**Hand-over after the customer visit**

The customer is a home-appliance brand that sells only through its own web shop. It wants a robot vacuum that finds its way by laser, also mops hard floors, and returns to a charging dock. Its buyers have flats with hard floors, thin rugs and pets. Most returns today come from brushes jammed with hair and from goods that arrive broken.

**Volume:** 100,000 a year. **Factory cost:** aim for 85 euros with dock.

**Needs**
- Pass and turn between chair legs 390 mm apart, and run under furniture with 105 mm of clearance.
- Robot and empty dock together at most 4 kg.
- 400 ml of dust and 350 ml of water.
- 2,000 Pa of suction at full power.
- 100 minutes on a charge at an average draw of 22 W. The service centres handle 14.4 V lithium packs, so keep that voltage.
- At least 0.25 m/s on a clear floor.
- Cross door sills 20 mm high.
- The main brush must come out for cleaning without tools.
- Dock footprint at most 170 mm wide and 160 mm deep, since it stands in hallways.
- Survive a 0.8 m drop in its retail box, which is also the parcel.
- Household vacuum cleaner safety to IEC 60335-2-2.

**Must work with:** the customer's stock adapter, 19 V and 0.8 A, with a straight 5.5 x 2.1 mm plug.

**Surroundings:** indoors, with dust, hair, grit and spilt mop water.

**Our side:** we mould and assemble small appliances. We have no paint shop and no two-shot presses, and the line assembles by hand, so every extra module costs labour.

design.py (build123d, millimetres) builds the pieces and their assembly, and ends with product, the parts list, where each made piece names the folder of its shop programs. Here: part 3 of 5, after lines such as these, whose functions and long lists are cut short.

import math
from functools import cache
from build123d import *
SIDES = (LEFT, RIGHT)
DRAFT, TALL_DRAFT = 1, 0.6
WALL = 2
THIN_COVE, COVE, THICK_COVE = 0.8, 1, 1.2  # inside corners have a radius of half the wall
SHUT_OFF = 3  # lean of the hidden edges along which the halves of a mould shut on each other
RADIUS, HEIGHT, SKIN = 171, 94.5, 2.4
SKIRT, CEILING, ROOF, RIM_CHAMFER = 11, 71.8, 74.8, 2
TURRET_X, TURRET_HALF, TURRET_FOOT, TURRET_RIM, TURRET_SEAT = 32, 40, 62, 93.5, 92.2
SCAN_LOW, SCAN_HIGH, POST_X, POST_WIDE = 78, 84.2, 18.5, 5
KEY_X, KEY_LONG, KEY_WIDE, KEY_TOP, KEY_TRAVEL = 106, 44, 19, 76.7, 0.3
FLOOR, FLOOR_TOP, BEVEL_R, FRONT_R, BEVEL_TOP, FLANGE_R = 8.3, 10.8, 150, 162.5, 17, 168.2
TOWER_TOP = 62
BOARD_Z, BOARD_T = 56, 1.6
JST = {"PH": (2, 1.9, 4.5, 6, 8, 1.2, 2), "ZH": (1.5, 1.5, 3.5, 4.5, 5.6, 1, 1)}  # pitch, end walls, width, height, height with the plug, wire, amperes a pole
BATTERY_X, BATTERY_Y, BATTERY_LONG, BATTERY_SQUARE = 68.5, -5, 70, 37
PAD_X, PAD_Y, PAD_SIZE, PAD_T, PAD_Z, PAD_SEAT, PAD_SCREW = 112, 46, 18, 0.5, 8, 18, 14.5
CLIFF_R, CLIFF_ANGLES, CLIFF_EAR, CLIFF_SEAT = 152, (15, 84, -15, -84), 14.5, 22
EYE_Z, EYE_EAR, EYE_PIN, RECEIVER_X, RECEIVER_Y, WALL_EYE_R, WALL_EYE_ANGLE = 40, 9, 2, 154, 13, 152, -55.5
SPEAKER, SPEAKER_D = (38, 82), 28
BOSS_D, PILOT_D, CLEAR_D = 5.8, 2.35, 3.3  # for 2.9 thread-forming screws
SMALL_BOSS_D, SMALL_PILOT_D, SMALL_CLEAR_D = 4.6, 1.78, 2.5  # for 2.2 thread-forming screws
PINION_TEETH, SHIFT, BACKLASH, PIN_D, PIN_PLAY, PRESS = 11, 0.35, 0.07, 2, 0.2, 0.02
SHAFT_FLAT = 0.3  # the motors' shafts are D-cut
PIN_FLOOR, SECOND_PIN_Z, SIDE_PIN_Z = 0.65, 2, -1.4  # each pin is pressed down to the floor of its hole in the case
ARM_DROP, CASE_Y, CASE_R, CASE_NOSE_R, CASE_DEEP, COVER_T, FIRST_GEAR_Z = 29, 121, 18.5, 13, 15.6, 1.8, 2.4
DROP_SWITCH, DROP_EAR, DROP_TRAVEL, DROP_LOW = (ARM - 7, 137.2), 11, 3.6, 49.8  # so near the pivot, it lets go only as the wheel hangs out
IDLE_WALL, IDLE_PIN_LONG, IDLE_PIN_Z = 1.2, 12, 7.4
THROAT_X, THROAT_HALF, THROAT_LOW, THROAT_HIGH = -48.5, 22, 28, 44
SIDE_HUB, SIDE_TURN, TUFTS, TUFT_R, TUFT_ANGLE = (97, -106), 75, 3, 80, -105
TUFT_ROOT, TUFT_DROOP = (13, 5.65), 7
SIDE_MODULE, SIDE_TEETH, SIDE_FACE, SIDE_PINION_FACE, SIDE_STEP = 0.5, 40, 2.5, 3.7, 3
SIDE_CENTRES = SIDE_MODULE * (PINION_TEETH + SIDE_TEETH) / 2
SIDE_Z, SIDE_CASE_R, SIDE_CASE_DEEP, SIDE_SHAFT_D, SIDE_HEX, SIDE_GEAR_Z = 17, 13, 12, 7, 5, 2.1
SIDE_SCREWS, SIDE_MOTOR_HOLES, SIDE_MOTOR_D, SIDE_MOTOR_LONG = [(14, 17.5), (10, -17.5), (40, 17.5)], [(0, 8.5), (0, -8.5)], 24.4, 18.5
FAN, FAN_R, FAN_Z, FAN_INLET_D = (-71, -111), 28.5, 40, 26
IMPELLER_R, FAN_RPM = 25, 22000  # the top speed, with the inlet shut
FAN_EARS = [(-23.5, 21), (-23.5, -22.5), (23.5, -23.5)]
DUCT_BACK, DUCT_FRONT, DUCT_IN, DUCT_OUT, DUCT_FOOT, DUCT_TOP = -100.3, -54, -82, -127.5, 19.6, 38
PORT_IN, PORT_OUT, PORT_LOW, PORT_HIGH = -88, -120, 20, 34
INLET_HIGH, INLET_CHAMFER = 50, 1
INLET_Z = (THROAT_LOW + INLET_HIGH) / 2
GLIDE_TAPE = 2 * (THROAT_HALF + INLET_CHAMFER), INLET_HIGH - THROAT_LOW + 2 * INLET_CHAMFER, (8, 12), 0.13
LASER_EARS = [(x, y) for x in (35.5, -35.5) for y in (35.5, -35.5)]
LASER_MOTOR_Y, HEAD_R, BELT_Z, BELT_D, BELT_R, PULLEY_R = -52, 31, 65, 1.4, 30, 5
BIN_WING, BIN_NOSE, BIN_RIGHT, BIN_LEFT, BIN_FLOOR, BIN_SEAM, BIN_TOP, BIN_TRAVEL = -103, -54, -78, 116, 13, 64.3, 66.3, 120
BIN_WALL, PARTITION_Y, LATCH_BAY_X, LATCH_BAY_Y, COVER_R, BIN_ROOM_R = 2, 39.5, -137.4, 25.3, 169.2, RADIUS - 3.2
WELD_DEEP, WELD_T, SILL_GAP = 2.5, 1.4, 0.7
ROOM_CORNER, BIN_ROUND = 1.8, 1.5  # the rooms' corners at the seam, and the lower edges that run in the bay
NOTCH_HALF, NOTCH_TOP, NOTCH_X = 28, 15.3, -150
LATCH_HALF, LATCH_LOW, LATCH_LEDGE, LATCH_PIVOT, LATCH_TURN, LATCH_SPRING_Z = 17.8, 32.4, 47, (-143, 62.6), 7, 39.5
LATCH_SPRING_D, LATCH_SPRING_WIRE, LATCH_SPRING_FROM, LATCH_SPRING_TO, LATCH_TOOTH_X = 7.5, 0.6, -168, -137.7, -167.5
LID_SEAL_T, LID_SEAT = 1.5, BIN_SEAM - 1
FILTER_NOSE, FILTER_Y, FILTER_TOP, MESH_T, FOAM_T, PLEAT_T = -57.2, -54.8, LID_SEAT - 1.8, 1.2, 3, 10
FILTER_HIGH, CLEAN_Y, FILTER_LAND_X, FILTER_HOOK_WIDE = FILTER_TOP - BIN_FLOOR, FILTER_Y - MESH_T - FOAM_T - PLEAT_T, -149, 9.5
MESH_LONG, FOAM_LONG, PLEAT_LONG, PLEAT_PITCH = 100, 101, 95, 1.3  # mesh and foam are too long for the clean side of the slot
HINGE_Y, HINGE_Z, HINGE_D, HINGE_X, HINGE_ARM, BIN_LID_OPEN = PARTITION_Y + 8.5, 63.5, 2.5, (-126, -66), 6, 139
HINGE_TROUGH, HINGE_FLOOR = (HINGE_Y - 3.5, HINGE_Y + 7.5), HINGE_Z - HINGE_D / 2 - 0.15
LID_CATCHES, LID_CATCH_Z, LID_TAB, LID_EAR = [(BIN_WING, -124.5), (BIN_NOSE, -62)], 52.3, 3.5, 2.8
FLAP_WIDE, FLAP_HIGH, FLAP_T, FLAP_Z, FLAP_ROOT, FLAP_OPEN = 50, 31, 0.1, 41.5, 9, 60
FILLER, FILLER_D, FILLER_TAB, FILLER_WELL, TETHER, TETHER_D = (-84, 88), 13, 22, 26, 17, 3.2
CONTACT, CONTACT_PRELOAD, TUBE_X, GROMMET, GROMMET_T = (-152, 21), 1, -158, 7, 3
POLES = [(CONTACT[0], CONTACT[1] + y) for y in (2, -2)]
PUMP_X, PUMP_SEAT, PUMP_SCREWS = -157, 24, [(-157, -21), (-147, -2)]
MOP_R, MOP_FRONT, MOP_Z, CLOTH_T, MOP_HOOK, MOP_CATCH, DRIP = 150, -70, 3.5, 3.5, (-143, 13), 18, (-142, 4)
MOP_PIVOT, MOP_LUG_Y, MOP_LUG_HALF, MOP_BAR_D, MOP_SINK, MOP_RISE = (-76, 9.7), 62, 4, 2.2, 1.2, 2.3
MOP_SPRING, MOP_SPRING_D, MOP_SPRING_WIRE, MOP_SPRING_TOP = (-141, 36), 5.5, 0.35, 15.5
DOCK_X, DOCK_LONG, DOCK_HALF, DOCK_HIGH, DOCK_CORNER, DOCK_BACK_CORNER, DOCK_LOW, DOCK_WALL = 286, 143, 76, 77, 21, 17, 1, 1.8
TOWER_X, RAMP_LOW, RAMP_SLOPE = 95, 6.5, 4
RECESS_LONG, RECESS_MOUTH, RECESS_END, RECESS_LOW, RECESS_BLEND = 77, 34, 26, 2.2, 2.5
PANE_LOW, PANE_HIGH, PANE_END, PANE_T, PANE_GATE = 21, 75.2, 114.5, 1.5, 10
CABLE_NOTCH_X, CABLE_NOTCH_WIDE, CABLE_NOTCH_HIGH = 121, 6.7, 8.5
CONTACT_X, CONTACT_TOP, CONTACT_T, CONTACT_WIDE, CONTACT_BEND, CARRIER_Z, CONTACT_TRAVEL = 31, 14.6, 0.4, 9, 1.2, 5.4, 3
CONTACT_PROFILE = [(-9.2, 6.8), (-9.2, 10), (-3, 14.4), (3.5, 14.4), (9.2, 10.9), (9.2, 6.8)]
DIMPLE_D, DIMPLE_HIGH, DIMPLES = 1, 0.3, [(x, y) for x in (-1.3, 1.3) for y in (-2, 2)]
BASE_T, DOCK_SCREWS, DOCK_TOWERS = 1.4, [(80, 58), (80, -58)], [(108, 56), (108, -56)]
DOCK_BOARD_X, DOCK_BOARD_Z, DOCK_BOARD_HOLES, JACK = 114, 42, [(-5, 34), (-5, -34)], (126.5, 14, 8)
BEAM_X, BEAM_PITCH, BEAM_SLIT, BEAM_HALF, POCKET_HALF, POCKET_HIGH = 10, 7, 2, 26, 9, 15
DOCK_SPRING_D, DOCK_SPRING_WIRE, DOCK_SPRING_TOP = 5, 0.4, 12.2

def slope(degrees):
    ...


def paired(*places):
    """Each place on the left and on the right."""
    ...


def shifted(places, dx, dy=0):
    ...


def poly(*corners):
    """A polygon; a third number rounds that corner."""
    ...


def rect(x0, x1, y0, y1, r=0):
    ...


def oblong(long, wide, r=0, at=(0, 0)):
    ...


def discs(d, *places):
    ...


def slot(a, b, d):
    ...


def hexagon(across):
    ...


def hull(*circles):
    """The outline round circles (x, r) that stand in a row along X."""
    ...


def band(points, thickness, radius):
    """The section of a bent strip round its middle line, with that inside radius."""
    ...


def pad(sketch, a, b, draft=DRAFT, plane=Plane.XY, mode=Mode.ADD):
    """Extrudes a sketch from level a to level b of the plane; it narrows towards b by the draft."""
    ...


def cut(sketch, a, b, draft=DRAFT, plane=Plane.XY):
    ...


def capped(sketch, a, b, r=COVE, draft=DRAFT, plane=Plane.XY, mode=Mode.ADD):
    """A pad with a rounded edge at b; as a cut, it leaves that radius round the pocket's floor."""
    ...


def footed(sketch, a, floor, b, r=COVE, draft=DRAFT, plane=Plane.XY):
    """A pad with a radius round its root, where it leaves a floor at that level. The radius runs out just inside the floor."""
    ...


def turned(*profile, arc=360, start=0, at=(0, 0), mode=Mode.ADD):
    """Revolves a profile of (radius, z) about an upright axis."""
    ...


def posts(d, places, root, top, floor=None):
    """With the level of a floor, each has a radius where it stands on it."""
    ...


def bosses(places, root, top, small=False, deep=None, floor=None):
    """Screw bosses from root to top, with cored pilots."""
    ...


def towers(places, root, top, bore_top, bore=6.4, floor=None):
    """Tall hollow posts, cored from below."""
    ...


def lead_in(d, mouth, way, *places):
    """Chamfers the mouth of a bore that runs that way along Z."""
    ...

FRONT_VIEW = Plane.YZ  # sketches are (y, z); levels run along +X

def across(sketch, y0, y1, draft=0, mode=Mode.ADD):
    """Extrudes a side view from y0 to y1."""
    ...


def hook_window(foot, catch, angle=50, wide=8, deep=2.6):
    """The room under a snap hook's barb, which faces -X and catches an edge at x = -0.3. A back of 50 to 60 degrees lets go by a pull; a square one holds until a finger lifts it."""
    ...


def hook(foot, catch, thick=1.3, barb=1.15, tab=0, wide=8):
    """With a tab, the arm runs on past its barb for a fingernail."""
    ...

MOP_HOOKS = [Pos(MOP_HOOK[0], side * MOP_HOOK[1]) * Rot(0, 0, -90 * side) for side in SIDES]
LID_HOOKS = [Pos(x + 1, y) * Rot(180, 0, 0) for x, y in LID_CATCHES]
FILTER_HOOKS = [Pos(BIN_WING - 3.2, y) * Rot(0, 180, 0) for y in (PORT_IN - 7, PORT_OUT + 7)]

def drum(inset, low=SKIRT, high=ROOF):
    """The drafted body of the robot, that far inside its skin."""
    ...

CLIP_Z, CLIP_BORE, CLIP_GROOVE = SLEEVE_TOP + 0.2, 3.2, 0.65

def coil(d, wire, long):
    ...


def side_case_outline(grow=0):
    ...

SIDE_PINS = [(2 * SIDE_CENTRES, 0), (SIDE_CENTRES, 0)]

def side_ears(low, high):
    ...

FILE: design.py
def make_side_cover():
    """Carries the motor."""
    with BuildPart() as cover:
        top, motor = SIDE_CASE_DEEP + COVER_T, 3 * SIDE_CENTRES
        pad(side_case_outline(), SIDE_CASE_DEEP, top, 0)
        side_ears(SIDE_CASE_DEEP, top)
        for k, pin in enumerate(SIDE_PINS):
            thrust = SIDE_GEAR_Z + (1 - k) * SIDE_STEP + SIDE_FACE + SIDE_PINION_FACE + 0.2
            pad(discs(4.4, pin), SIDE_CASE_DEEP, thrust)
            cut(discs(PIN_D - PRESS, pin), 0, top - PIN_FLOOR, 0)
            lead_in(PIN_D, thrust, 1, pin)
        cut(discs(6.6, (motor, 0)), 0, top, 0)
        cut(discs(2.3, *shifted(SIDE_MOTOR_HOLES, motor)), 0, top, 0)
    return cover.part


TUFT_PLACES = [Rot(0, 0, 360 * k / TUFTS) * Pos(TUFT_ROOT[0], 0, TUFT_ROOT[1]) * Rot(0, 90 + TUFT_DROOP, 0) for k in range(TUFTS)]


@cache
def make_tuft():
    root, knee, tip = 1.2, 1.45, 1.7
    straight = (TUFT_ROOT[1] - knee) / math.sin(math.radians(TUFT_DROOP))
    rest = TUFT_R - TUFT_ROOT[0] - straight
    lying = Plane.XY.offset(straight - 0.4).rotated((0, -TUFT_DROOP - math.degrees((tip - knee) / rest), 0))
    with BuildPart() as tuft:
        turned((0, 0), (root, 0), (root, 12), (knee - 0.1, straight + 0.4), (0, straight + 0.4))
        with Locations(lying):
            Cone(knee, tip, rest, align=(Align.CENTER, Align.CENTER, Align.MIN))
    return tuft.part


def make_side_brush_hub():
    with BuildPart() as hub:
        low, web, collar = 2.6, 6.4, SIDE_Z - 5
        turned((3, low), (10, low), (11.5, 4.9), (11.5, 6.2), (6.1, web + 0.6), (6, collar), (0, collar), (0, 4.8), (2.9, 4.8))
        for k in range(TUFTS):
            for z in (7.4, low + 0.1):
                pad(Rot(0, 0, 360 * k / TUFTS) * rect(9, 23, -2.4, 2.4, 0.8), 4.9, z, 3)
        cut(hexagon(SIDE_HEX + 0.3), collar, web)
        cut(discs(SMALL_CLEAR_D), low, web, 0)
        add([place * make_tuft() for place in TUFT_PLACES], mode=Mode.SUBTRACT)
    return hub.part


# Bin, tank and mop

BIN_EDGE = (BIN_SEAM - SKIRT) * slope(TALL_DRAFT)  # how far the walls have leaned in at their top


def room_outline(*corners, inset=0):
    """A room of the bin at the seam: it ends on the rear wall, in round corners."""
    with BuildSketch() as sketch:
        add(poly(*corners))
        Circle(BIN_ROOM_R + BIN_EDGE, mode=Mode.INTERSECT)
        fillet([corner for corner in sketch.vertices() if math.hypot(corner.X, corner.Y) > BIN_ROOM_R], ROOM_CORNER)
        if inset:
            offset(amount=-inset)
    return sketch.sketch


def tank_outline(inset=0):
    step, r = BIN_EDGE + BIN_WALL, ROOM_CORNER
    nose, wing, left, wall, bay = BIN_NOSE - step, BIN_WING - step, BIN_LEFT - step, PARTITION_Y + BIN_WALL, LATCH_BAY_Y + BIN_WALL
    return room_outline((nose, wall, r), (nose, left, r), (wing, left, r + BIN_WALL), (wing, 140), (-175, 140), (-175, bay), (LATCH_BAY_X, bay, r), (LATCH_BAY_X, wall, r), inset=inset)


@cache
def bin_rooms():
    """Dust chamber (400 ml), filter slot, clean-air chamber, tank (350 ml) and latch bay."""
    step, back, r = BIN_EDGE + BIN_WALL, -175, ROOM_CORNER
    nose, wing, right = BIN_NOSE - step, BIN_WING - step, BIN_RIGHT + step
    dirty, clean = FILTER_Y + 0.65, CLEAN_Y - 0.65
    bay_front, bay_side = LATCH_BAY_X + BIN_WALL, LATCH_BAY_Y + BIN_WALL
    tip, inner, outer = NOTCH_X + 1.5, LATCH_HALF + 0.65, LATCH_HALF + 2.15  # two ribs in the latch bay carry the latch's trunnions
    latch_bay = [(back, LATCH_BAY_Y), (LATCH_BAY_X, LATCH_BAY_Y, r), (LATCH_BAY_X, outer, r), (tip, outer, 0.3), (tip, inner, 0.3), (LATCH_BAY_X, inner, r)]
    with BuildPart() as rooms:
        pad(room_outline((back, dirty), (nose, dirty), (nose, clean), (back, clean)), BIN_SEAM, BIN_FLOOR, TALL_DRAFT)  # the slot's front corners are square, as the filters' rims that seal in them
        pad(rect(FILTER_LAND_X, nose - 2.6, dirty + 4, clean - 3.5), BIN_SEAM, BIN_FLOOR, TALL_DRAFT)
        pad(rect(back, nose, dirty + 4, clean - 3.5), BIN_SEAM, FILTER_TOP, TALL_DRAFT)  # the filter cover lies on the slot's ribs
        turned((0, BIN_FLOOR), (BIN_ROOM_R, BIN_FLOOR), (BIN_ROOM_R + BIN_EDGE, BIN_SEAM), (0, BIN_SEAM), mode=Mode.INTERSECT)
        for room in (
            room_outline((nose, dirty + BIN_WALL, r), (nose, PARTITION_Y, r), (bay_front, PARTITION_Y, r), (bay_front, -bay_side, r + BIN_WALL), (back, -bay_side), (back, dirty + BIN_WALL)),
            room_outline((nose, clean - 1.4, r), (nose, right, r), (wing, right, r + BIN_WALL), (wing, -140), (back, -140), (back, clean - 1.4)),
            tank_outline(),
            room_outline(*latch_bay, *[(x, -y, *r) for x, y, *r in latch_bay[::-1]]),
        ):
            capped(room, BIN_SEAM, BIN_FLOOR, draft=TALL_DRAFT)
    return rooms.part


def mop_notch():
    with BuildPart() as notch:
        pad(rect(-180, NOTCH_X, -NOTCH_HALF, NOTCH_HALF), SKIRT, NOTCH_TOP, 8)
        fillet(notch.edges().group_by(Axis.Z)[-1].sort_by(Axis.X)[-1], COVE)
    return notch.part


def lid_outline(grow=0):
    """With grow, the seat of the lid's seal."""
    nose, wing, right = BIN_NOSE - BIN_EDGE + 4 * grow, BIN_WING - BIN_EDGE + 4 * grow, BIN_RIGHT + BIN_EDGE - 4 * grow
    bay_front, bay_side, edge = LATCH_BAY_X + 0.9 - grow, -LATCH_BAY_Y - 1.3 + grow, PARTITION_Y + 1 + grow
    with BuildSketch() as sketch:
        add(poly((nose, edge), (nose, right), (wing, right), (wing, -140), (-175, -140), (-175, bay_side), (bay_front, bay_side), (bay_front, edge)))
        Circle(COVER_R - 0.2 + 2 * grow, mode=Mode.INTERSECT)
    return sketch.sketch


def mop_lug_slot(side):
    """Open to the front, so that the floor's drag holds the mop's bar in it."""
    x, z = MOP_PIVOT
    with BuildPart() as room:
        y = side * MOP_LUG_Y
        pad(rect(y - MOP_LUG_HALF - 1, y + MOP_LUG_HALF + 1, z - MOP_BAR_D / 2 - 0.15, SKIRT), x - MOP_BAR_D / 2 - 0.15, 0, 0, FRONT_VIEW)
    return room.part


def make_bin():
    with BuildPart() as tub:
        pad(poly((BIN_NOSE, BIN_RIGHT, 2), (BIN_NOSE, BIN_LEFT, 2), (BIN_WING, BIN_LEFT, COVE), (BIN_WING, 150), (-180, 150), (-180, -150), (BIN_WING, -150), (BIN_WING, BIN_RIGHT, COVE)), SKIRT, BIN_TOP, TALL_DRAFT)
        with BuildPart(mode=Mode.SUBTRACT):  # round lower edges clear the foot of the bay's walls
            pad(rect(BIN_WING, BIN_NOSE + 1, BIN_RIGHT - 2, BIN_LEFT + 2), SKIRT, SKIRT + BIN_ROUND, 0)
            capped(rect(BIN_WING - 5, BIN_NOSE, BIN_RIGHT, BIN_LEFT, 2), SKIRT + 2, SKIRT, BIN_ROUND, 0, mode=Mode.SUBTRACT)
        add(drum(0), mode=Mode.INTERSECT)
        cut(discs(2 * COVER_R + 0.2), BIN_TOP, BIN_SEAM, 0)
        add(bin_rooms(), mode=Mode.SUBTRACT)
        roof, wall = NOTCH_TOP + WALL, BIN_ROOM_R + 0.08  # the notch's roof runs into the rear wall with a radius
        pad(rect(-166, NOTCH_X + WALL, -NOTCH_HALF - WALL, NOTCH_HALF + WALL), BIN_FLOOR, roof)
        turned((160, BIN_FLOOR), (RADIUS - 2, BIN_FLOOR), (RADIUS - 2, roof + 1.5), (wall, roof + 1.5), (wall, roof - 0.02, COVE), (160, roof - 0.02), arc=19, start=170.5)
        bosses(PUMP_SCREWS, BIN_FLOOR, PUMP_SEAT, small=True, deep=6)
        add(mop_notch(), mode=Mode.SUBTRACT)
        sill = poly((CLEAN_Y - 0.1, BIN_FLOOR - 0.5), (CLEAN_Y - 0.15, BIN_FLOOR + 2), (CLEAN_Y - 1.4, BIN_FLOOR + 2), (CLEAN_Y - 1.5, BIN_FLOOR - 0.02, COVE), (CLEAN_Y - 2.6, BIN_FLOOR - 0.02), (CLEAN_Y - 2.6, BIN_FLOOR - 0.5))
        pad(sill, FILTER_LAND_X - 1, BIN_NOSE - 4.5, 0, FRONT_VIEW)  # the filter seals on this sill and on the slot's ribs
        pad(rect(BIN_WING - 6.5, BIN_WING - 2, PORT_OUT - 0.8, PORT_OUT - 3.2), BIN_FLOOR, FILTER_TOP, TALL_DRAFT)  # carries the tip of the filter cover
        pad(rect(BIN_NOSE - 1, BIN_NOSE + 0.7, -7, 7), SKIRT, BIN_FLOOR + 0.5, 0)  # land for the gate
        # latch opening, its bevelled sill and the seats of the latch's trunnions
        sill = LATCH_LOW - SILL_GAP
        cut(poly((-LATCH_HALF, sill, 1.5), (LATCH_HALF, sill, 1.5), (LATCH_HALF + 0.4, BIN_TOP + 1), (-LATCH_HALF - 0.4, BIN_TOP + 1)), -175, -165, 0, FRONT_VIEW)
        turned((RADIUS - 0.6, sill + 0.1), (RADIUS - 4, sill - 3.3), (RADIUS - 4, LATCH_LOW + 2), (RADIUS - 0.6, LATCH_LOW + 2), arc=12, start=174, mode=Mode.SUBTRACT)
        for side in SIDES:
            cut(oblong(3.35, 5, at=(LATCH_PIVOT[0], side * (LATCH_HALF + 1.4))), BIN_SEAM, LATCH_PIVOT[1] - 1.6)
        cut(lid_outline(0.15), BIN_SEAM, LID_SEAT, 0)
        cut(oblong(GROMMET - 0.6, 5, at=(TUBE_X, LATCH_BAY_Y + 1)), BIN_SEAM, BIN_SEAM - GROMMET + 0.8)  # the cover squeezes the tube's grommet into this notch
        cut(discs(3, DRIP), BIN_FLOOR, SKIRT, 0)
        for side in SIDES:  # ribs that the mop's hooks catch on
            x, y = MOP_HOOK
            pad(rect(x - 6.5, x + 6, side * (y + 0.2), side * (y + 2.2)), BIN_FLOOR, MOP_CATCH)
            cut(rect(x - 5.2, x + 4.5, side * (y + 0.3), side * (y - 2.4)), MOP_CATCH, SKIRT, 0)
            x, z = MOP_PIVOT  # lugs that carry the mop's front
            pad(rect(x - 3.2, x + 2.5, side * MOP_LUG_Y - MOP_LUG_HALF, side * MOP_LUG_Y + MOP_LUG_HALF), SKIRT, z - MOP_BAR_D / 2 - 1.7)
            add(mop_lug_slot(side), mode=Mode.SUBTRACT)
        posts(MOP_SPRING_D + 4.8, paired(MOP_SPRING), BIN_FLOOR, MOP_SPRING_TOP + 1.8, BIN_FLOOR)
        cut(discs(MOP_SPRING_D + 1.6, *paired(MOP_SPRING)), SKIRT, MOP_SPRING_TOP, 5)
        for x, y in LID_CATCHES:  # lugs for the lid's hooks
            across(poly((x - 1, LID_CATCH_Z), (x + 0.7, LID_CATCH_Z), (x + 0.68, LID_CATCH_Z + 1), (x - 1, LID_CATCH_Z + 3.5)), y - 4, y + 4)
        cut(rect(-THROAT_HALF, THROAT_HALF, THROAT_LOW, INLET_HIGH, 2), BIN_NOSE + 1, BIN_NOSE - 3.5, DRAFT, FRONT_VIEW)
        cut(oblong(*GLIDE_TAPE[:2], 2 + INLET_CHAMFER, at=(0, INLET_Z)), BIN_NOSE, BIN_NOSE - 1.6, 40, FRONT_VIEW)  # so that the seal can't hang on the lip
        cut(rect(PORT_OUT, PORT_IN, PORT_LOW, PORT_HIGH, 2), BIN_WING + 1, BIN_WING - 3.5, DRAFT, FRONT_VIEW)
    return tub.part


def filler_seat(grow=0):
    """Round the plug, its tab and its tether."""
    x, y = FILLER
    return discs(FILLER_D + 8 + 2 * grow, FILLER) + slot((x - FILLER_WELL, y), (x + TETHER, y), 11 + 2 * grow)


def tank_cover_hollows():
    """All that is sunk into the cover's top: hinge trough, filler seat, finger well and the seat of the contact pads."""
    (back, front), well = HINGE_X, (FILLER[0] - FILLER_WELL, FILLER[1])
    with BuildPart() as hollows:
        pad(rect(back, front, *HINGE_TROUGH), BIN_TOP, HINGE_FLOOR, TALL_DRAFT)
        for x in (back, front - HINGE_ARM - 0.6):
            pad(rect(x, x + HINGE_ARM + 0.6, PARTITION_Y, HINGE_Y), BIN_TOP, BIN_SEAM - 0.1, TALL_DRAFT)
        pad(filler_seat(), BIN_TOP, BIN_TOP - 1.5, 0)
        pad(discs(17, well), BIN_TOP, BIN_TOP - 5.5, 15)
        pad(oblong(12.2, 7.6, at=CONTACT), BIN_TOP, BIN_TOP - 0.8, 0)
    return hollows.part


def make_tank_cover():
    """Welded over the tank and the latch bay."""
    nose, wing, left = BIN_NOSE - BIN_EDGE, BIN_WING - BIN_EDGE, BIN_LEFT - BIN_EDGE
    bay, edge, (x, y) = LATCH_BAY_X + 0.6, PARTITION_Y + 1.45, FILLER
    with BuildPart() as cover:
        # The skirt places the cover and welds in shear all round the tank. It is drawn as welded, without the 0.2 that melts
        pad(tank_outline(0.02), BIN_SEAM, BIN_SEAM - WELD_DEEP, TALL_DRAFT)
        cut(tank_outline(WELD_T), BIN_SEAM - WELD_DEEP, BIN_SEAM, 0)
        cut(oblong(GROMMET + 0.6, 8, at=(TUBE_X, LATCH_BAY_Y + 1)), BIN_SEAM - WELD_DEEP, BIN_SEAM, 0)
        pad(poly((nose, edge), (nose, left, 1.5), (wing, left), (wing, 140), (-175, 140), (-175, -LATCH_BAY_Y - 1), (bay, -LATCH_BAY_Y - 1), (bay, edge)), BIN_SEAM, BIN_TOP, 0)
        pad(discs(2 * COVER_R), BIN_FLOOR, BIN_TOP, 0, mode=Mode.INTERSECT)
        cut(rect(-175, -161, -10, 10), BIN_SEAM, BIN_TOP, 0)
        pad(rect(HINGE_X[0] - 1.8, HINGE_X[1] + 1.8, PARTITION_Y + BIN_WALL + 1, HINGE_TROUGH[1] + 1.8), BIN_SEAM, HINGE_FLOOR - 1.8)
        pad(filler_seat(2), BIN_SEAM, BIN_SEAM - 1.5, 0)
        pad(discs(20, (x - FILLER_WELL, y)), BIN_SEAM, BIN_TOP - 7.3, 15)
        add(tank_cover_hollows(), mode=Mode.SUBTRACT)
        cut(discs(FILLER_D, FILLER) + discs(TETHER_D, (x + TETHER, y)), BIN_TOP - 1.5, BIN_SEAM - 1.5, 0)
        cut(discs(2.2, *POLES), BIN_TOP - 0.8, BIN_SEAM, 0)
    return cover.part


def make_grommet():
    """Seals the pump's suction tube where it leaves the tank."""
    with BuildPart() as grommet:
        pad(oblong(GROMMET, GROMMET), 0, GROMMET_T, 0)
        cut(discs(2.8), 0, GROMMET_T, 0)
    return grommet.part


def lid_windows():
    return [place * hook_window(-BIN_TOP, 0.05 - LID_CATCH_Z, 88) for place in LID_HOOKS]


def make_bin_lid():
    """Covers the dust chamber and swings back onto the tank."""
    r, (back, front) = HINGE_D / 2, HINGE_X
    arm = poly((PARTITION_Y, BIN_SEAM), (HINGE_Y - 3, BIN_SEAM), (HINGE_Y - 0.6 * r, HINGE_Z - 0.7 * r), (HINGE_Y + 0.4 * r, HINGE_Z + 0.85 * r), (HINGE_Y - 3, BIN_TOP), (PARTITION_Y, BIN_TOP))
    with BuildPart() as lid:
        pad(lid_outline(), BIN_SEAM, BIN_TOP, 0)
        for x, y in LID_CATCHES:  # ears for the thumb
            pad(rect(x - 3, x + LID_EAR, y - 6.5, y + 6.5, 1), BIN_SEAM, BIN_TOP, 0)
        add([place * hook(-BIN_TOP, 0.05 - LID_CATCH_Z, 1.7, tab=LID_TAB) for place in LID_HOOKS])
        add(lid_windows(), mode=Mode.SUBTRACT)
        for x, way in ((back + 0.3, 1), (front - 0.3, -1)):  # arms, with trunnions that point at each other
            pad(arm, x, x + way * HINGE_ARM, 0, FRONT_VIEW)
            pad(discs(HINGE_D, (HINGE_Y, HINGE_Z)), x, x + way * (HINGE_ARM + 5), 0, FRONT_VIEW)
    return lid.part


def make_hinge_cap():
    """Welded into the tank cover's trough, over the lid's trunnions."""
    back, front, play = HINGE_X[0] + HINGE_ARM + 0.6, HINGE_X[1] - HINGE_ARM - 0.6, HINGE_D / 2 + 0.15
    near, far = HINGE_TROUGH[0] + 0.1, HINGE_TROUGH[1] - 0.1
    with BuildPart() as cap:
        pad(rect(back, front, near, far), BIN_TOP, HINGE_FLOOR)
        for y0, y1 in ((HINGE_Y - play - 0.05, HINGE_Y + play + 0.05), (HINGE_Y + play + 1.4, far - 1.4)):
            cut(rect(back - 1, front + 1, y0, y1), HINGE_FLOOR, HINGE_Z + play)
    return cap.part


def filter_windows():
    return [place * hook_window(-LID_SEAT, 0.05 - PORT_HIGH, 55, FILTER_HOOK_WIDE, 3.8) for place in FILTER_HOOKS]


def make_filter_cover():
    """Keeps the filters in and the clean-air chamber shut while the bin is emptied. It clips under the edge of the fan's port, and 10 N at its tab lift it.."""
    step = BIN_EDGE + BIN_WALL
    nose, wing, right, edge = BIN_NOSE - step, BIN_WING - step, BIN_RIGHT + step, FILTER_Y + 2.7
    with BuildPart() as cover:
        pad(room_outline((nose, edge), (nose, right, ROOM_CORNER), (wing, right), (wing, -140), (-175, -140), (-175, edge), (-116, edge), (-114, edge + 8, 2), (-96, edge + 8, 2), (-94, edge), inset=0.2), FILTER_TOP, LID_SEAT, 0)
        pad(rect(FILTER_LAND_X + 0.4, nose - 3, CLEAN_Y - 0.1, CLEAN_Y - 1.5), FILTER_TOP, FILTER_TOP - 2)
        add([place * hook(-LID_SEAT, 0.05 - PORT_HIGH, 2.4, 1.9, wide=FILTER_HOOK_WIDE) for place in FILTER_HOOKS])
        add(filter_windows(), mode=Mode.SUBTRACT)
    return cover.part


LID_SEAL_WINDOW = (LATCH_BAY_X + 6, BIN_NOSE - 6, FILTER_Y + 6, PARTITION_Y - 4)


def make_lid_seal():
    """Lies on the bin's rim and on the filter cover, so that no air passes over it."""
    with BuildPart() as seal:
        pad(lid_outline(), 0, LID_SEAL_T, 0)
        cut(rect(*LID_SEAL_WINDOW, 3), 0, LID_SEAL_T, 0)
    return seal.part


def make_flap():
    """The air lifts it off the throat."""
    return block(FLAP_WIDE, FLAP_HIGH, FLAP_T)

def make_latch():
    """A thumb on the ledge tips the latch, which draws its two teeth out from behind the housing's rim."""
    (x, z), tooth = LATCH_PIVOT, LATCH_TOOTH_X
    with BuildPart() as latch:
        outline = rect(-LATCH_HALF, LATCH_HALF, LATCH_LOW, BIN_SEAM + 2, 1.5)
        pad(outline, x, -175, DRAFT, FRONT_VIEW)
        capped(outline, x, x + 1.4, draft=0, plane=FRONT_VIEW)
        add(drum(0.1), mode=Mode.INTERSECT)
        across(poly((x + 2, BIN_SEAM - 0.45), (tooth, BIN_SEAM), (tooth, LATCH_LEDGE), (-176, LATCH_LEDGE - 0.1), (-176, 70), (x + 2, 70)), -20, 20, mode=Mode.SUBTRACT)
        capped(rect(-LATCH_HALF + 2.2, LATCH_HALF - 2.2, LATCH_LEDGE, BIN_SEAM - 1.8, 1.5), tooth, x - 0.6, plane=FRONT_VIEW, mode=Mode.SUBTRACT)
        capped(rect(-LATCH_HALF + 2, LATCH_HALF - 2, LATCH_LOW + 2.1, LATCH_LEDGE - 2.2, 1.6), x + 1.4, LATCH_SPRING_FROM, 0.8, plane=FRONT_VIEW, mode=Mode.SUBTRACT)
        for y in (-5.4, 5.4):  # ribs that guide the spring
            pad(rect(y - 0.8, y + 0.8, LATCH_LOW + 1.5, LATCH_LEDGE - 1.5), LATCH_SPRING_FROM - 0.5, LATCH_SPRING_FROM + 8, DRAFT, FRONT_VIEW)
        for y in (-7, 7):
            across(poly((tooth, BIN_SEAM - 1), (tooth + 5.6, BIN_SEAM - 1), (tooth + 5.6, BIN_SEAM + 1.6), (tooth + 1, BIN_SEAM + 4.4), (tooth + 0.2, BIN_SEAM + 4.4)), y - 1.5, y + 1.5)
        across(discs(3, (x, z)), -LATCH_HALF - 3, -LATCH_HALF + 1)
        across(discs(3, (x, z)), LATCH_HALF - 1, LATCH_HALF + 3)
        for k, half in enumerate((4.5, 3, 1.5)):  # grip grooves
            cut(rect(-half, half, 42.5 - 2.3 * k, 43.5 - 2.3 * k), -172, 0.5 - RADIUS + 0.3, 0, FRONT_VIEW)
    return latch.part


def make_latch_spring():
    return coil(LATCH_SPRING_D, LATCH_SPRING_WIRE, LATCH_SPRING_TO - LATCH_SPRING_FROM)


def make_filler_plug():
    """Its tab overhangs a finger well; the barb on its tether stays in the cover."""
    with BuildPart() as plug:
        r, stem = FILLER_D / 2, TETHER_D / 2
        turned((0, 0), (r + 3.6, 0), (r + 3.6, -1.5), (r + 0.15, -1.5), (r + 0.15, -3.6), (r + 0.5, -4), (r - 0.5, -6), (r - 1.6, -6), (r - 1.8, -1.5), (0, -1.5))
        pad(rect(-FILLER_TAB, 0, -5, 5, 3), -1.5, 0, 0)
        pad(slot((0, 0), (TETHER, 0), 4) + discs(7, (TETHER, 0)), -1.5, 0, 0)
        turned((0, -1.5), (stem + 0.1, -1.5), (stem + 0.1, -3.6), (stem + 0.6, -3.7), (stem - 0.6, -6), (0, -6), at=(TETHER, 0))
        cut(discs(0.8), 0, -1.5, 0)  # lets air in as the pump draws water
    return plug.part


def make_filter_foam():
    """Longer than the mesh, so that it seals at both ends of the slot."""
    with BuildPart() as foam:
        pad(oblong(FOAM_LONG, FILTER_HIGH, 1), 0, FOAM_T, 0)
    return foam.part


def mop_outline(grow=0):
    with BuildSketch() as sketch:
        Circle(MOP_R + grow)
        add(rect(-180, MOP_FRONT + grow, -180, 180), mode=Mode.INTERSECT)
        fillet(sketch.vertices().group_by(Axis.X)[-1], 12)
    return sketch.sketch


def mop_windows():
    """Under the barbs, which leave the plate room to sink, and under the two bars."""
    x, z = MOP_PIVOT
    with BuildPart() as under_bars:
        for side in SIDES:
            pad(oblong(8, 2 * MOP_LUG_HALF + 0.6, at=(x, side * MOP_LUG_Y)), MOP_Z, z, TALL_DRAFT)
        pad(oblong(MOP_BAR_D + 1.2, 2 * MOP_R, at=(x, 0)), MOP_Z, z, SHUT_OFF, mode=Mode.INTERSECT)
        across(discs(MOP_BAR_D, MOP_PIVOT), -MOP_R, MOP_R, mode=Mode.SUBTRACT)
    return [*under_bars.part.solids(), *[place * hook_window(MOP_Z, MOP_BARB) for place in MOP_HOOKS]]


MOP_BARB = MOP_CATCH + (MOP_PIVOT[0] - MOP_HOOK[0] + 4) * slope(MOP_SINK)


def make_mop_plate():
    """Hangs on two bars at its front and clips in at its rear, where two springs press it on the floor with 3 N.
    The pump drips into its channel, and the holes spread the water over the cloth.."""
    (x, z), r = MOP_PIVOT, MOP_BAR_D / 2
    with BuildPart() as plate:
        top = MOP_Z + WALL
        for y in (side * MOP_LUG_Y + way * (MOP_LUG_HALF + 1.2) for side in SIDES for way in SIDES):  # a cheek at each end of a bar
            pad(oblong(8, 1.9, at=(x, y)), top, z, TALL_DRAFT)
        across(poly((x - 3.2, top), (x + 3.2, top), (x + r, z), (x - r, z)), -MOP_R, MOP_R, mode=Mode.INTERSECT)
        for side in SIDES:
            across(discs(MOP_BAR_D, MOP_PIVOT), side * MOP_LUG_Y - MOP_LUG_HALF - 2.1, side * MOP_LUG_Y + MOP_LUG_HALF + 2.1)
        pad(mop_outline(), MOP_Z, top, 0)
        with BuildPart():  # a ski lifts it over thresholds
            across(poly((MOP_FRONT - 2, MOP_Z), (MOP_FRONT, MOP_Z), (MOP_FRONT + 7, FLOOR - 1.2), (MOP_FRONT + 7, FLOOR - 0.5), (MOP_FRONT + 4.4, FLOOR - 0.5), (MOP_FRONT - 0.4, top), (MOP_FRONT - 2, top)), -MOP_R, MOP_R)
            pad(poly((MOP_FRONT - 3, -122), (MOP_FRONT + 8, -116), (MOP_FRONT + 8, 116), (MOP_FRONT - 3, 122)), MOP_Z, FLOOR, mode=Mode.INTERSECT)
        pad(poly((-148, 8), (-139, 8), (-130, 55), (-116, 88), (-110, 86), (-124, 53), (-130, 20), (-130, -20), (-124, -53), (-110, -86), (-116, -88), (-130, -55), (-139, -8), (-148, -8)), top, top + 2.5, 0)
        cut(poly((-146.5, 6.5), (-137.8, 6.5), (-128.6, 54.5), (-115.2, 86.1), (-112, 85.1), (-125.4, 53.4), (-131.5, 20), (-131.5, -20), (-125.4, -53.4), (-112, -85.1), (-115.2, -86.1), (-128.6, -54.5), (-137.8, -6.5), (-146.5, -6.5)), top + 2.5, top, 0)
        cut(discs(1.5, (-134.5, 0), *paired((-131.1, 32), (-125.6, 58), (-115.2, 82))), top, MOP_Z, 0)
        feet = paired((-108, 72), (-108, 96))  # they end the plate's rise
        foot_top = SKIRT - (x - feet[0][0] + 3) * slope(MOP_RISE)
        pad(discs(6, *feet), top, foot_top)
        cut(discs(3, *feet), foot_top, top)
        pad(discs(MOP_SPRING_D - 2 * MOP_SPRING_WIRE + 0.04, *paired(MOP_SPRING)), top, top + 2.5, 2)  # each peg grips its spring's end coil
        cut(discs(2.2, *paired(MOP_SPRING)), top + 2.5, top)
        add([place * hook(MOP_Z, MOP_BARB) for place in MOP_HOOKS])
        add(mop_windows(), mode=Mode.SUBTRACT)
    return plate.part


def make_mop_spring():
    return coil(MOP_SPRING_D, MOP_SPRING_WIRE, MOP_SPRING_TOP - MOP_Z - WALL)


def make_mop_cloth():
    """Microfibre, held by the plate's adhesive hook tape."""
    with BuildPart() as cloth:
        pad(mop_outline(1), 0, CLOTH_T, 0)
    return cloth.part


# Dock

def ramp_top(x):
    return RAMP_LOW + x * slope(RAMP_SLOPE)


def dock_tower(inset=0, high=DOCK_HIGH):
    with BuildPart() as tower:
        front, back, half = TOWER_X + inset, DOCK_LONG - inset, DOCK_HALF - inset
        outline = poly((front, -half, DOCK_CORNER - inset), (back, -half, DOCK_BACK_CORNER - inset), (back, half, DOCK_BACK_CORNER - inset), (front, half, DOCK_CORNER - inset))
        pad(outline, DOCK_LOW, high - min(inset, WALL), TALL_DRAFT)
    return tower.part


def ramp_recess(inset=0):
    """Takes the caster; it blends into its floor and into the ramp."""
    end, floor, rim = RECESS_LONG + inset, lambda x: RECESS_LOW - inset + x * slope(RAMP_SLOPE), lambda x: ramp_top(x) - inset + 0.03
    levels, blend = ((rim,), COVE) if inset else ((floor, rim), RECESS_BLEND)
    with BuildPart() as recess:
        pad(poly((-20, -RECESS_MOUTH - 6 - inset), (end + 3, -RECESS_END - 3 - inset, 13 + inset), (end + 3, RECESS_END + 3 + inset, 13 + inset), (-20, RECESS_MOUTH + 6 + inset)), 18, -2, 20)
        across(poly((-8, floor(-8)), (90, floor(90)), (90, 20), (-8, 20)), -50, 50, mode=Mode.INTERSECT)
        across(poly((-8, rim(-8)), (90, rim(90)), (90, 20), (-8, 20)), -50, 50)
        fillet([edge for edge in recess.edges() if -7 < edge.center().X < 89 and abs(edge.center().Y) < 49 and min(abs(edge.center().Z - level(edge.center().X)) for level in levels) < 0.1], blend)
    return recess.part


def dock_shape(inset=0):
    """Ramp and tower; with an inset, the room inside them."""
    half, corner = DOCK_HALF - 0.2 - inset, DOCK_CORNER - inset
    with BuildPart() as shape:
        pad(poly((inset, -half, corner), (TOWER_X + 24, -half), (TOWER_X + 24, half), (inset, half, corner)), DOCK_LOW, 20, TALL_DRAFT)
        across(poly((-1, ramp_top(-1) - inset), (DOCK_LONG, ramp_top(DOCK_LONG) - inset), (DOCK_LONG, 30), (-1, 30)), -80, 80, mode=Mode.SUBTRACT)
        fillet(shape.faces().sort_by(Axis.Z)[-1].edges().sort_by(Axis.X)[:-1], 3.6 - inset)
        add(ramp_recess(inset), mode=Mode.SUBTRACT)
        if not inset:  # the ramp sweeps up into the tower
            for z, reach, narrow in ((9, 9, 1.6), (12.6, 4.6, 1), (15, 2.2, 0.7), (18, 0.6, 0.6), (PANE_LOW - 0.4, -0.35, 0.6)):
                with BuildSketch(Plane.XY.offset(z)):
                    add(rect(TOWER_X - reach, DOCK_LONG - 1, narrow - DOCK_HALF, DOCK_HALF - narrow, DOCK_CORNER + 0.6 * reach))
            loft()
        else:
            pad(rect(TOWER_X - 1.5, DOCK_LONG - 4, 4.5 - DOCK_HALF, DOCK_HALF - 4.5, DOCK_CORNER - 3), 9, 16, 30)
        add(dock_tower(1.5 * inset))
        if inset:
            fillet(shape.edges().group_by(Axis.Z)[-1], COVE)
    return shape.part


def pane_band(gap):
    """The window round the front of the tower, gap smaller than its recess."""
    with BuildPart() as pane:
        pad(rect(-90, 90, PANE_LOW + gap, PANE_HIGH - gap), TOWER_X - 1, PANE_END - gap, DRAFT, FRONT_VIEW)
        fillet(pane.edges().filter_by(Axis.Y).group_by(Axis.X)[-1].sort_by(Axis.Z)[0], 4)
        add(dock_tower(PANE_T), mode=Mode.SUBTRACT)
        cut(rect(TOWER_X + 1.5, DOCK_LONG, -80, 80), DOCK_HIGH - PANE_T, DOCK_HIGH, 0)
        if gap:
            add(dock_tower(), mode=Mode.INTERSECT)
    return pane.part


def cable_notch():
    lean = CABLE_NOTCH_HIGH / 2 * slope(SHUT_OFF)
    foot, top = CABLE_NOTCH_WIDE / 2 + lean, CABLE_NOTCH_WIDE / 2 - lean
    return Pos(CABLE_NOTCH_X, 0) * poly((-foot, 0), (foot, 0), (top, CABLE_NOTCH_HIGH, 3), (-top, CABLE_NOTCH_HIGH, 3))


CONTACTS, CONTACT_MIDDLE = paired((CONTACT_X, PAD_Y)), (CONTACT_PROFILE[2][0] + CONTACT_PROFILE[3][0]) / 2


def make_dock_body():
    with BuildPart() as body:
        add(dock_shape())
        fillet(body.edges().group_by(Axis.Z)[-1], 0.6)
        with BuildPart(mode=Mode.SUBTRACT):  # the inside, with a seat for each contact carrier
            add(dock_shape(DOCK_WALL))
            for place in CONTACTS:
                cut(oblong(27, 19, 2, place), CARRIER_Z + 1.2, 12, 0)
                pad(oblong(27, 19, 2, place), CARRIER_Z, CARRIER_Z + 1.2, 0)
        for x, y in CONTACTS:
            cut(oblong(19.6, 11.6, 0.6, (x, y)), CARRIER_Z, 12, 0)
            cut(oblong(24, 8, 0.6, (x, y)), ramp_top(x) - 1.3, 12, 0)
        bosses(DOCK_SCREWS, ramp_top(DOCK_SCREWS[0][0]) - 1.3, DOCK_LOW + 3.4, small=True, deep=5.8)
        roof = DOCK_HIGH - WALL
        bosses(DOCK_TOWERS, roof, TOWER_TOP, deep=10, floor=roof)
        for side in SIDES:
            across(cable_notch(), side * (DOCK_HALF - 5), side * (DOCK_HALF + 1), mode=Mode.SUBTRACT)
        cut(oblong(4, PANE_GATE + 4, 0.5, (TOWER_X + 2.8, 0)), 12, PANE_LOW + 2)  # behind a lip, it clears the scar of the window's gate
        # Two vanes keep each infrared lamp to its own opening: a slit for the centre beam, and a left and a right zone whose inner edges run straight ahead.
        for y0, y1 in ((-BEAM_HALF, -BEAM_PITCH), (-BEAM_SLIT / 2, BEAM_SLIT / 2), (BEAM_PITCH, BEAM_HALF)):
            cut(rect(y0, y1, DOCK_BOARD_Z, DOCK_BOARD_Z + 11, 0.8), TOWER_X, TOWER_X + 4, 0, FRONT_VIEW)
        wall, tip = TOWER_X + 1.5 * DOCK_WALL + (roof - DOCK_LOW) * slope(TALL_DRAFT) - 0.02, DOCK_BOARD_X + BEAM_X + 2
        flank = [(wall - 1, 2.5), (wall, 2.5), (wall, 0.9, THICK_COVE), (tip, 0.9)]
        vane = poly(*flank, *[(x, -y, *r) for x, y, *r in flank[::-1]])
        for side in SIDES:
            footed(Pos(0, side * BEAM_PITCH / 2) * vane, roof, roof, DOCK_BOARD_Z + BOARD_T + 0.3, THIN_COVE, TALL_DRAFT)
        add(pane_band(0), mode=Mode.SUBTRACT)
    return body.part


def make_dock_window():
    return pane_band(0.15)


def pocket_outlines(grow=0):
    """The plug's pocket and the cord's channel, each with its height and draft."""
    return ((rect(JACK[0] - POCKET_HALF - grow, JACK[0] + POCKET_HALF + grow, -52 - grow, JACK[1] + grow, 1.5 + grow), POCKET_HIGH + grow, DRAFT),
            (rect(CABLE_NOTCH_X - 3.2 - grow, CABLE_NOTCH_X + 3.2 + grow, -DOCK_HALF - 5, -44), CABLE_NOTCH_HIGH + grow, SHUT_OFF))


def plug_pocket(grow=0):
    """Open from below, with 64 mm ahead of the jack for a straight 5.5 x 2.1 plug; its cord leaves by the notch."""
    with BuildPart() as pocket:
        for outline, high, draft in pocket_outlines(grow):
            capped(outline, DOCK_LOW, high, COVE + grow, draft)
    return pocket.part


def jack_slot():
    """The jack's 8 mm bush drops into it from above."""
    low, high = JACK[2] - 4.1, POCKET_HIGH + 3
    foot, mouth = 3.9, 3.9 + (high - low) * slope(SHUT_OFF)
    return Pos(JACK[0], 0) * poly((-foot, low, 4), (foot, low, 4), (mouth, high), (-mouth, high))


def make_dock_base():
    with BuildPart() as base:
        top, half = DOCK_LOW + BASE_T, DOCK_HALF - 3
        outline = rect(2.2, DOCK_LONG - 3, -half, half, DOCK_CORNER - 2)
        add(plug_pocket(WALL))
        for wall, _, draft in pocket_outlines(WALL):
            footed(wall, DOCK_LOW, top, top + 2, BASE_T / 2, draft)
        pad(outline, DOCK_LOW, 20, mode=Mode.INTERSECT)
        pad(outline, DOCK_LOW, top, 0)
        cut(poly((0, -RECESS_MOUTH - 3), (40, -RECESS_MOUTH + 1), (40, RECESS_MOUTH - 1), (0, RECESS_MOUTH + 3)), DOCK_LOW, top, 0)
        add(plug_pocket(), mode=Mode.SUBTRACT)
        across(jack_slot(), JACK[1] - 3, JACK[1] + 2.1, mode=Mode.SUBTRACT)
        pad(discs(8.4, *DOCK_SCREWS), top, DOCK_LOW + 3.4, 0)
        cut(discs(5.2, *DOCK_SCREWS), DOCK_LOW, DOCK_LOW + 2, 0)
        cut(discs(SMALL_CLEAR_D, *DOCK_SCREWS), DOCK_LOW, DOCK_LOW + 3.4, 0)
        towers(DOCK_TOWERS, DOCK_LOW, TOWER_TOP, TOWER_TOP - WALL, floor=top)
        cut(discs(CLEAR_D, *DOCK_TOWERS), TOWER_TOP - WALL, TOWER_TOP, 0)
        holes = shifted(DOCK_BOARD_HOLES, DOCK_BOARD_X)
        towers(holes, DOCK_LOW, DOCK_BOARD_Z - 9, DOCK_BOARD_Z - 11, 3.6, floor=top)
        bosses(holes, DOCK_BOARD_Z - 9, DOCK_BOARD_Z)
        for y in (-65, 65):  # ribs under the ramp
            footed(rect(16, 104, y - 0.8, y + 0.8), top, top, ramp_top(16) - DOCK_WALL - 0.3, BASE_T / 2)
        pad(discs(DOCK_SPRING_D - 1.2, *CONTACTS), top, top + 2.5, 8)
    return base.part


def make_carrier():
    """Rides on a spring under the contact strip; its flanges stop under the ramp."""
    with BuildPart() as carrier:
        hump = [(x - math.copysign(CONTACT_T / 2, x), z) for x, z in CONTACT_PROFILE]
        with BuildPart():
            across(poly((hump[0][0], CARRIER_Z), (hump[1][0], hump[1][1] - 0.1, 1.2), (CONTACT_PROFILE[2][0] + 0.07, CONTACT_TOP - CONTACT_T, 1.2), (CONTACT_PROFILE[3][0] - 0.06, CONTACT_TOP - CONTACT_T, 1.2),
                        (hump[4][0], hump[4][1] - 0.11, 1.2), (hump[5][0], CARRIER_Z)), -6, 6)
            pad(oblong(18.1, 11), CARRIER_Z, 17, mode=Mode.INTERSECT)
        pad(oblong(14, 16, 1), CARRIER_Z, CARRIER_Z + 1.2, 0)
        cut(oblong(6.4, 7.6, 1), CARRIER_Z, DOCK_SPRING_TOP)
        for way in SIDES:
            cut(rect(way * 4.4, way * 7.4, -3.8, 3.8), CARRIER_Z, 9.4)
    return carrier.part


def make_dock_contact():
    with BuildPart() as contact:
        across(band(CONTACT_PROFILE, CONTACT_T, CONTACT_BEND), -CONTACT_WIDE / 2, CONTACT_WIDE / 2)
        for top, mode in ((CONTACT_TOP, Mode.ADD), (CONTACT_TOP - CONTACT_T, Mode.SUBTRACT)):  # four dimples wipe the robot's pad
            pad(discs(DIMPLE_D + 2 * DIMPLE_HIGH, *shifted(DIMPLES, CONTACT_MIDDLE)), top, top + DIMPLE_HIGH, 45, mode=mode)
    return contact.part


def make_dock_spring():
    return coil(DOCK_SPRING_D, DOCK_SPRING_WIRE, DOCK_SPRING_TOP - DOCK_LOW - BASE_T)


# Bought parts, to their outside sizes

def tapping_screw(d, long):
    with BuildPart() as screw:
        head, high = 0.95 * d, 0.83 * d
        turned((0, -long), (0.1 * d, -long), (d / 2, 0.8 * d - long), (d / 2, 0), (head, 0), (head, 0.55 * high), (0.65 * head, high), (0, high))
        for turn in (0, 90):
            cut(Rot(0, 0, turn) * oblong(d, 0.22 * d), high, 0.4 * high, 0)
    return screw.part


def pan_screw(d, long):
    with BuildPart() as screw:
        high = 0.82 * d
        turned((0, -long), (0.38 * d, -long), (d / 2, 0.12 * d - long), (d / 2, 0), (d, 0), (d, 0.45 * high), (0.6 * d, high), (0, high))
        for turn in (0, 90):
            cut(Rot(0, 0, turn) * oblong(d, 0.22 * d), high, 0.4 * high, 0)
    return screw.part


def dowel(d, long):
    with BuildPart() as pin:
        pad(discs(d), 0, long, 0)
        chamfer(pin.edges().filter_by(GeomType.CIRCLE), 0.1 * d)
    return pin.part


def ring(bore, d, long):
    return coil(d, (d - bore) / 2, long)


def bushing(bore, d, long):
    with BuildPart() as sleeve:
        turned((bore / 2, 0), (d / 2 - 0.2, 0), (d / 2, 0.3), (d / 2, long - 0.3), (d / 2 - 0.2, long), (bore / 2, long))
    return sleeve.part


def make_idle_pin():
    with BuildPart() as pin:
        turned((0, -IDLE_PIN_LONG), (1.2, -IDLE_PIN_LONG), (1.5, 0.6 - IDLE_PIN_LONG), (1.5, 0), (2.6, 0), (2.3, 1), (1.2, 1.8), (0, 1.8))
    return pin.part


def make_clip():
    with BuildPart() as clip:
        add(ring(CLIP_BORE, 7, 0.6))
        cut(poly((0, -1.3), (4, -1.9), (4, 1.9), (0, 1.3)), 0, 0.6, 0)
    return clip.part


def motor_can(d, long, boss, shaft, holes, thread):
    """Can, magnets and brush cap. The face lies on z = 0, the shaft points up."""
    with BuildPart() as can:
        turned((0, -long - 1.5), (4, -long - 1.5), (4, -long), (d / 2, -long, 0.8), (d / 2, 0, 0.8), (boss / 2, 0), (boss / 2, 1.6), (0, 1.6))
        for way in SIDES:
            pad(oblong(0.6, 2.6, at=(way * (d / 2 - 3), 0)), -long, -long - 2.5, 0)
        cut(discs(0.72 * d), -4.5, 2 - long, 0)
        cut(discs(shaft + 0.06), 2, -long - 2, 0)
        cut(discs(thread, *holes), 0, -4, 0)
    return can.part


def motor_rotor(d, long, shaft, high, magnet=False):
    """Shaft, armature and commutator; the encoder's magnet sits on the tail."""
    with BuildPart() as rotor:
        low = -long - (7 if magnet else 1)
        turned((0, low), (shaft / 2, low), (shaft / 2, high - 0.3), (shaft / 2 - 0.3, high), (0, high))
        cut(rect(shaft / 2 - SHAFT_FLAT, shaft, -shaft, shaft), 1.8, high, 0)
        pad(discs(0.69 * d), -4.7, 6 - long, 0)
        pad(discs(6), 6 - long, 2.2 - long, 0)
        if magnet:
            pad(discs(14), low, low + 2.5, 0)
    return rotor.part


def make_encoder():
    with BuildPart() as encoder:
        pad(discs(26), -2.5, -3.7, 0)
        cut(discs(4), -2.5, -3.7, 0)
        for angle in (45, 135):
            pad(Rot(0, 0, angle) * oblong(1.6, 4, at=(8.6, 0)), -3.7, -7, 0)
        pad(oblong(3.6, 11, at=(-10, 0)), -3.7, -8, 0)
    return encoder.part


def make_battery():
    with BuildPart() as battery:
        across(rect(-BATTERY_SQUARE / 2, BATTERY_SQUARE / 2, 0, BATTERY_SQUARE, 9), -BATTERY_LONG / 2, BATTERY_LONG / 2)
    return battery.part


def make_battery_connector():
    """Hangs in the bay's roof. The pack's lead is long enough to plug it in through the empty bay."""
    with BuildPart() as connector:
        pad(oblong(15.8, 5.6, 1), -12, 0, 0)
        pad(oblong(18, 7.4), 0, 1.2, 0)
    return connector.part


def make_fan_casing():
    with BuildPart() as casing:
        for x, y in FAN_EARS:
            pad(slot((x * 0.8, y * 0.8), (x, y), 7), DUCT_TOP - FAN_Z, 1, 0)
        pad(discs(2 * FAN_R), 0, 19, 0)
        pad(rect(-12, 16, -32, 0), 0, 19, 0)
        turned((0, 19), (20, 19), (18, 26), (0, 26))
        pad(poly((-12, -9, 2), (12, -9, 2), (0, 14, 2)), 26, 27.4, 0)
        cut(discs(2 * FAN_R - 3.2), 1.6, 17.4, 0)
        cut(rect(-10.4, 14.4, -33, 0), 1.6, 17.4, 0)
        cut(discs(FAN_INLET_D), 0, 2, 0)
        cut(discs(3.06), 17, 25, 0)
        cut(discs(CLEAR_D, *FAN_EARS), -3, 2, 0)
    return casing.part


def make_impeller():
    with BuildPart() as impeller:
        turned((0, 10), (4, 11), (10, 15), (IMPELLER_R, 15.4), (IMPELLER_R, 16.6), (1.5, 16.6), (1.5, 24.8), (0, 24.8))
        for k in range(9):
            pad(Rot(0, 0, 40 * k) * Pos(11, 0) * Rot(0, 0, 40) * rect(0, IMPELLER_R, -0.5, 0.5) & discs(2 * IMPELLER_R), 3, 16, 0)
    return impeller.part


def make_laser_base():
    with BuildPart() as base:
        for x, y in LASER_EARS:
            pad(slot((x * 0.6, y * 0.6), (x, y), 9), TURRET_FOOT - 3, TURRET_FOOT, 0)
        pad(discs(70), 54, TURRET_FOOT - 0.2, 0)
        pad(Rot(0, 0, -90) * hull((0, 34), (-LASER_MOTOR_Y, 14)), TURRET_FOOT - 3, TURRET_FOOT - 0.2, 0)
        pad(discs(24.4, (0, LASER_MOTOR_Y)), 46.5, TURRET_FOOT - 3, 0)
        cut(discs(25.1), 56, TURRET_FOOT, 0)
        cut(discs(2.06, (0, LASER_MOTOR_Y)), 50, TURRET_FOOT, 0)
        cut(discs(CLEAR_D, *LASER_EARS), TURRET_FOOT - 3, TURRET_FOOT, 0)
    return base.part


def grooved(r, low):
    """A pulley's rim for the round belt."""
    return [(r + 0.6, low), (r + 0.6, BELT_Z - 1.2), (r - BELT_D / 2, BELT_Z - 0.8), (r - BELT_D / 2, BELT_Z + 0.8), (r + 0.6, BELT_Z + 1.2)]


def make_laser_head():
    with BuildPart() as head:
        turned((0, 56), (12.5, 56), (12.5, 63), *grooved(BELT_R, 63), (HEAD_R, 68), (HEAD_R, 89, 1), (0, 89))
        for y, d in ((-11, 5), (10, 8)):  # laser and lens
            cut(discs(d, (y, (SCAN_LOW + SCAN_HIGH) / 2)), HEAD_R + 1, HEAD_R - 6, 0, FRONT_VIEW)
    return head.part


def make_laser_pulley():
    with BuildPart() as pulley:
        turned((0, 50), (1, 50), (1, 63), *grooved(PULLEY_R, 63), (PULLEY_R + 0.6, 67), (0, 67))
    return pulley.part


def make_laser_belt():
    with BuildPart() as belt:
        for grow, mode in ((BELT_D / 2, Mode.ADD), (-BELT_D / 2, Mode.SUBTRACT)):
            pad(Rot(0, 0, -90) * hull((0, BELT_R + grow), (-LASER_MOTOR_Y, PULLEY_R + grow)), BELT_Z - BELT_D / 2, BELT_Z + BELT_D / 2, 0, mode=mode)
    return belt.part


def make_cliff_sensor():
    with BuildPart() as sensor:
        pad(oblong(8, 20, 1), 12.4, CLIFF_SEAT + 1.6, 0)
        pad(slot((0, 6), (0, CLIFF_EAR), 6), CLIFF_SEAT, CLIFF_SEAT + 1.6, 0)
        cut(discs(4.6, (0, 4.5), (0, -4.5)), 12.4, 14, 0)
        cut(discs(SMALL_CLEAR_D, (0, CLIFF_EAR)), CLIFF_SEAT, CLIFF_SEAT + 2, 0)
    return sensor.part


def make_eye():
    """An infrared sensor that looks along +X."""
    with BuildPart() as sensor:
        pad(oblong(8, 15, 1), 0, 10, 0)
        pad(slot((0, 0), (-EYE_EAR, 0), 6), 0, 1.6, 0)
        cut(discs(4.6, (3.6, 5), (-3.6, 5)), 4, 2.5, 0, FRONT_VIEW)
        cut(discs(SMALL_CLEAR_D, (-EYE_EAR, 0)), 0, 2, 0)
        cut(discs(1.95, (-EYE_PIN, 0)), 0, 2.4, 0)
    return sensor.part


def make_light_barrier():
    with BuildPart() as barrier:
        pad(oblong(6, 13), 0, 9, 0)
        cut(oblong(6, 5), 2.5, 9, 0)
    return barrier.part


def make_drop_switch():
    with BuildPart() as switch:
        pad(oblong(12.8, 5.8), 0, 6.5, 0)
        pad(rect(-DROP_EAR - 3, 6.4, -2.9, 2.9), 6.5, 7.7, 0)
        cut(discs(2.5), 0, 5.8, 0)
        cut(discs(SMALL_CLEAR_D, (-DROP_EAR, 0)), 6.5, 7.7, 0)
    return switch.part


def make_key_switch():
    with BuildPart() as switch:
        pad(oblong(6, 6), 0, 3.5, 0)
        cut(discs(3.5), 3.5, 2 - KEY_TRAVEL, 0)
    return switch.part


def make_speaker():
    with BuildPart() as speaker:
        turned((0, 1), (12, 1), (12, 0), (SPEAKER_D / 2, 0), (SPEAKER_D / 2, 3), (8, 4), (8, 6), (0, 6))
    return speaker.part


def make_pump():
    with BuildPart() as pump:
        low = NOTCH_TOP + WALL
        pad(rect(PUMP_X - 6, PUMP_X + 6, -17, 8, 1), low, low + 11, 0)
        across(discs(2.4, (PUMP_X - 3, low + 5.5), (PUMP_X + 3, low + 5.5)), 8, 13)
        for place in PUMP_SCREWS:
            pad(slot((PUMP_X, -2), place, 5.4), PUMP_SEAT, PUMP_SEAT + 1.6, 0)
        cut(discs(SMALL_CLEAR_D, *PUMP_SCREWS), PUMP_SEAT, PUMP_SEAT + 1.6, 0)
    return pump.part


def header(series, ways):
    """A JST header with its keyed plug."""
    pitch, ends, wide, high, mated, *_ = JST[series]
    with BuildPart() as socket:
        pad(oblong(pitch * ways + ends, wide), 0, high, 0)
        pad(oblong(pitch * ways + ends - 0.1, wide - 1.1), high, mated, 0)
        cut(oblong(pitch * (ways - 1.5), 1, at=(0, wide / 2)), 1.5, high, 0)
    return socket.part


def socket_name(series, ways):
    count = ("two", "three", "four", "five", "six", "seven", "eight")[ways - 2]
    return f"{count}-way socket".capitalize() if series == "PH" else f"Small {count}-way socket"


def block(long, wide, high):
    with BuildPart() as part:
        pad(oblong(long, wide), 0, high, 0)
    return part.part


def make_contact_leaf():
    """Drawn free: a pad of the bin bends it up by 1 mm, with 0.8 N. Its tail takes the lead."""
    with BuildPart() as leaf:
        across(band([(18, 3.6), (9, 3.6), (-2, -CONTACT_PRELOAD), (-5, 1)], 0.3, 0.8), -1.2, 1.2)
    return leaf.part


def make_contact_block():
    with BuildPart() as holder:
        pad(rect(10, 16, -1.9, 1.9), 2.2, CEILING - BIN_TOP, 0)
        add(make_contact_leaf(), mode=Mode.SUBTRACT)
    return holder.part


def make_filter_mesh():
    with BuildPart() as mesh:
        pad(oblong(MESH_LONG, FILTER_HIGH, 1), 0, MESH_T, 0)
        with BuildSketch():
            with GridLocations(8.6, 7.6, 11, 6):
                Rectangle(7.6, 6.6)
        extrude(amount=MESH_T, mode=Mode.SUBTRACT)
    return mesh.part


def make_pleated_filter():
    """250 cm2 of medium: 7 litres a second cross it at 0.28 m/s, and lose about 270 Pa."""
    count = round((PLEAT_LONG - 3) / PLEAT_PITCH)
    with BuildPart() as pleats:
        pad(oblong(PLEAT_LONG, FILTER_HIGH, 1), 0, PLEAT_T, 0)
        cut(oblong(PLEAT_LONG - 4, FILTER_HIGH - 4), 0, PLEAT_T, 0)
        folds = [(PLEAT_PITCH * (k - count / 2), 0.4 if k % 2 else PLEAT_T - 1.6) for k in range(count + 1)]
        across(poly(*folds, *[(x, z + 1.2) for x, z in folds[::-1]]), 1 - FILTER_HIGH / 2, FILTER_HIGH / 2 - 1)
    return pleats.part


def make_jack():
    with BuildPart() as jack:
        turned((0, -13), (3.25, -13), (3.25, -8), (4, -8), (4, 0), (5, 0), (5, 2), (2.85, 2), (2.85, -7), (0, -7))
    return jack.part


def make_jack_nut():
    with BuildPart() as nut:
        pad(hexagon(10), 0, 2, 0)
        cut(discs(8), 0, 2, 0)
    return nut.part


def make_foot():
    with BuildPart() as foot:
        turned((0, -1), (4.2, -1), (5, 0), (0, 0))
    return foot.part


# Assembly

def at(places, z, down=False):
    """Upright copies at those places; down turns a screw over, to go in from below."""
    return [Pos(x, y, z) * Rot(180 * down, 0, 0) for x, y in places]


def copies(name, *numbers):
    return [f"{name}-{k}" for k in numbers]


def every(name, count):
    return copies(name, *range(1, count + 1))
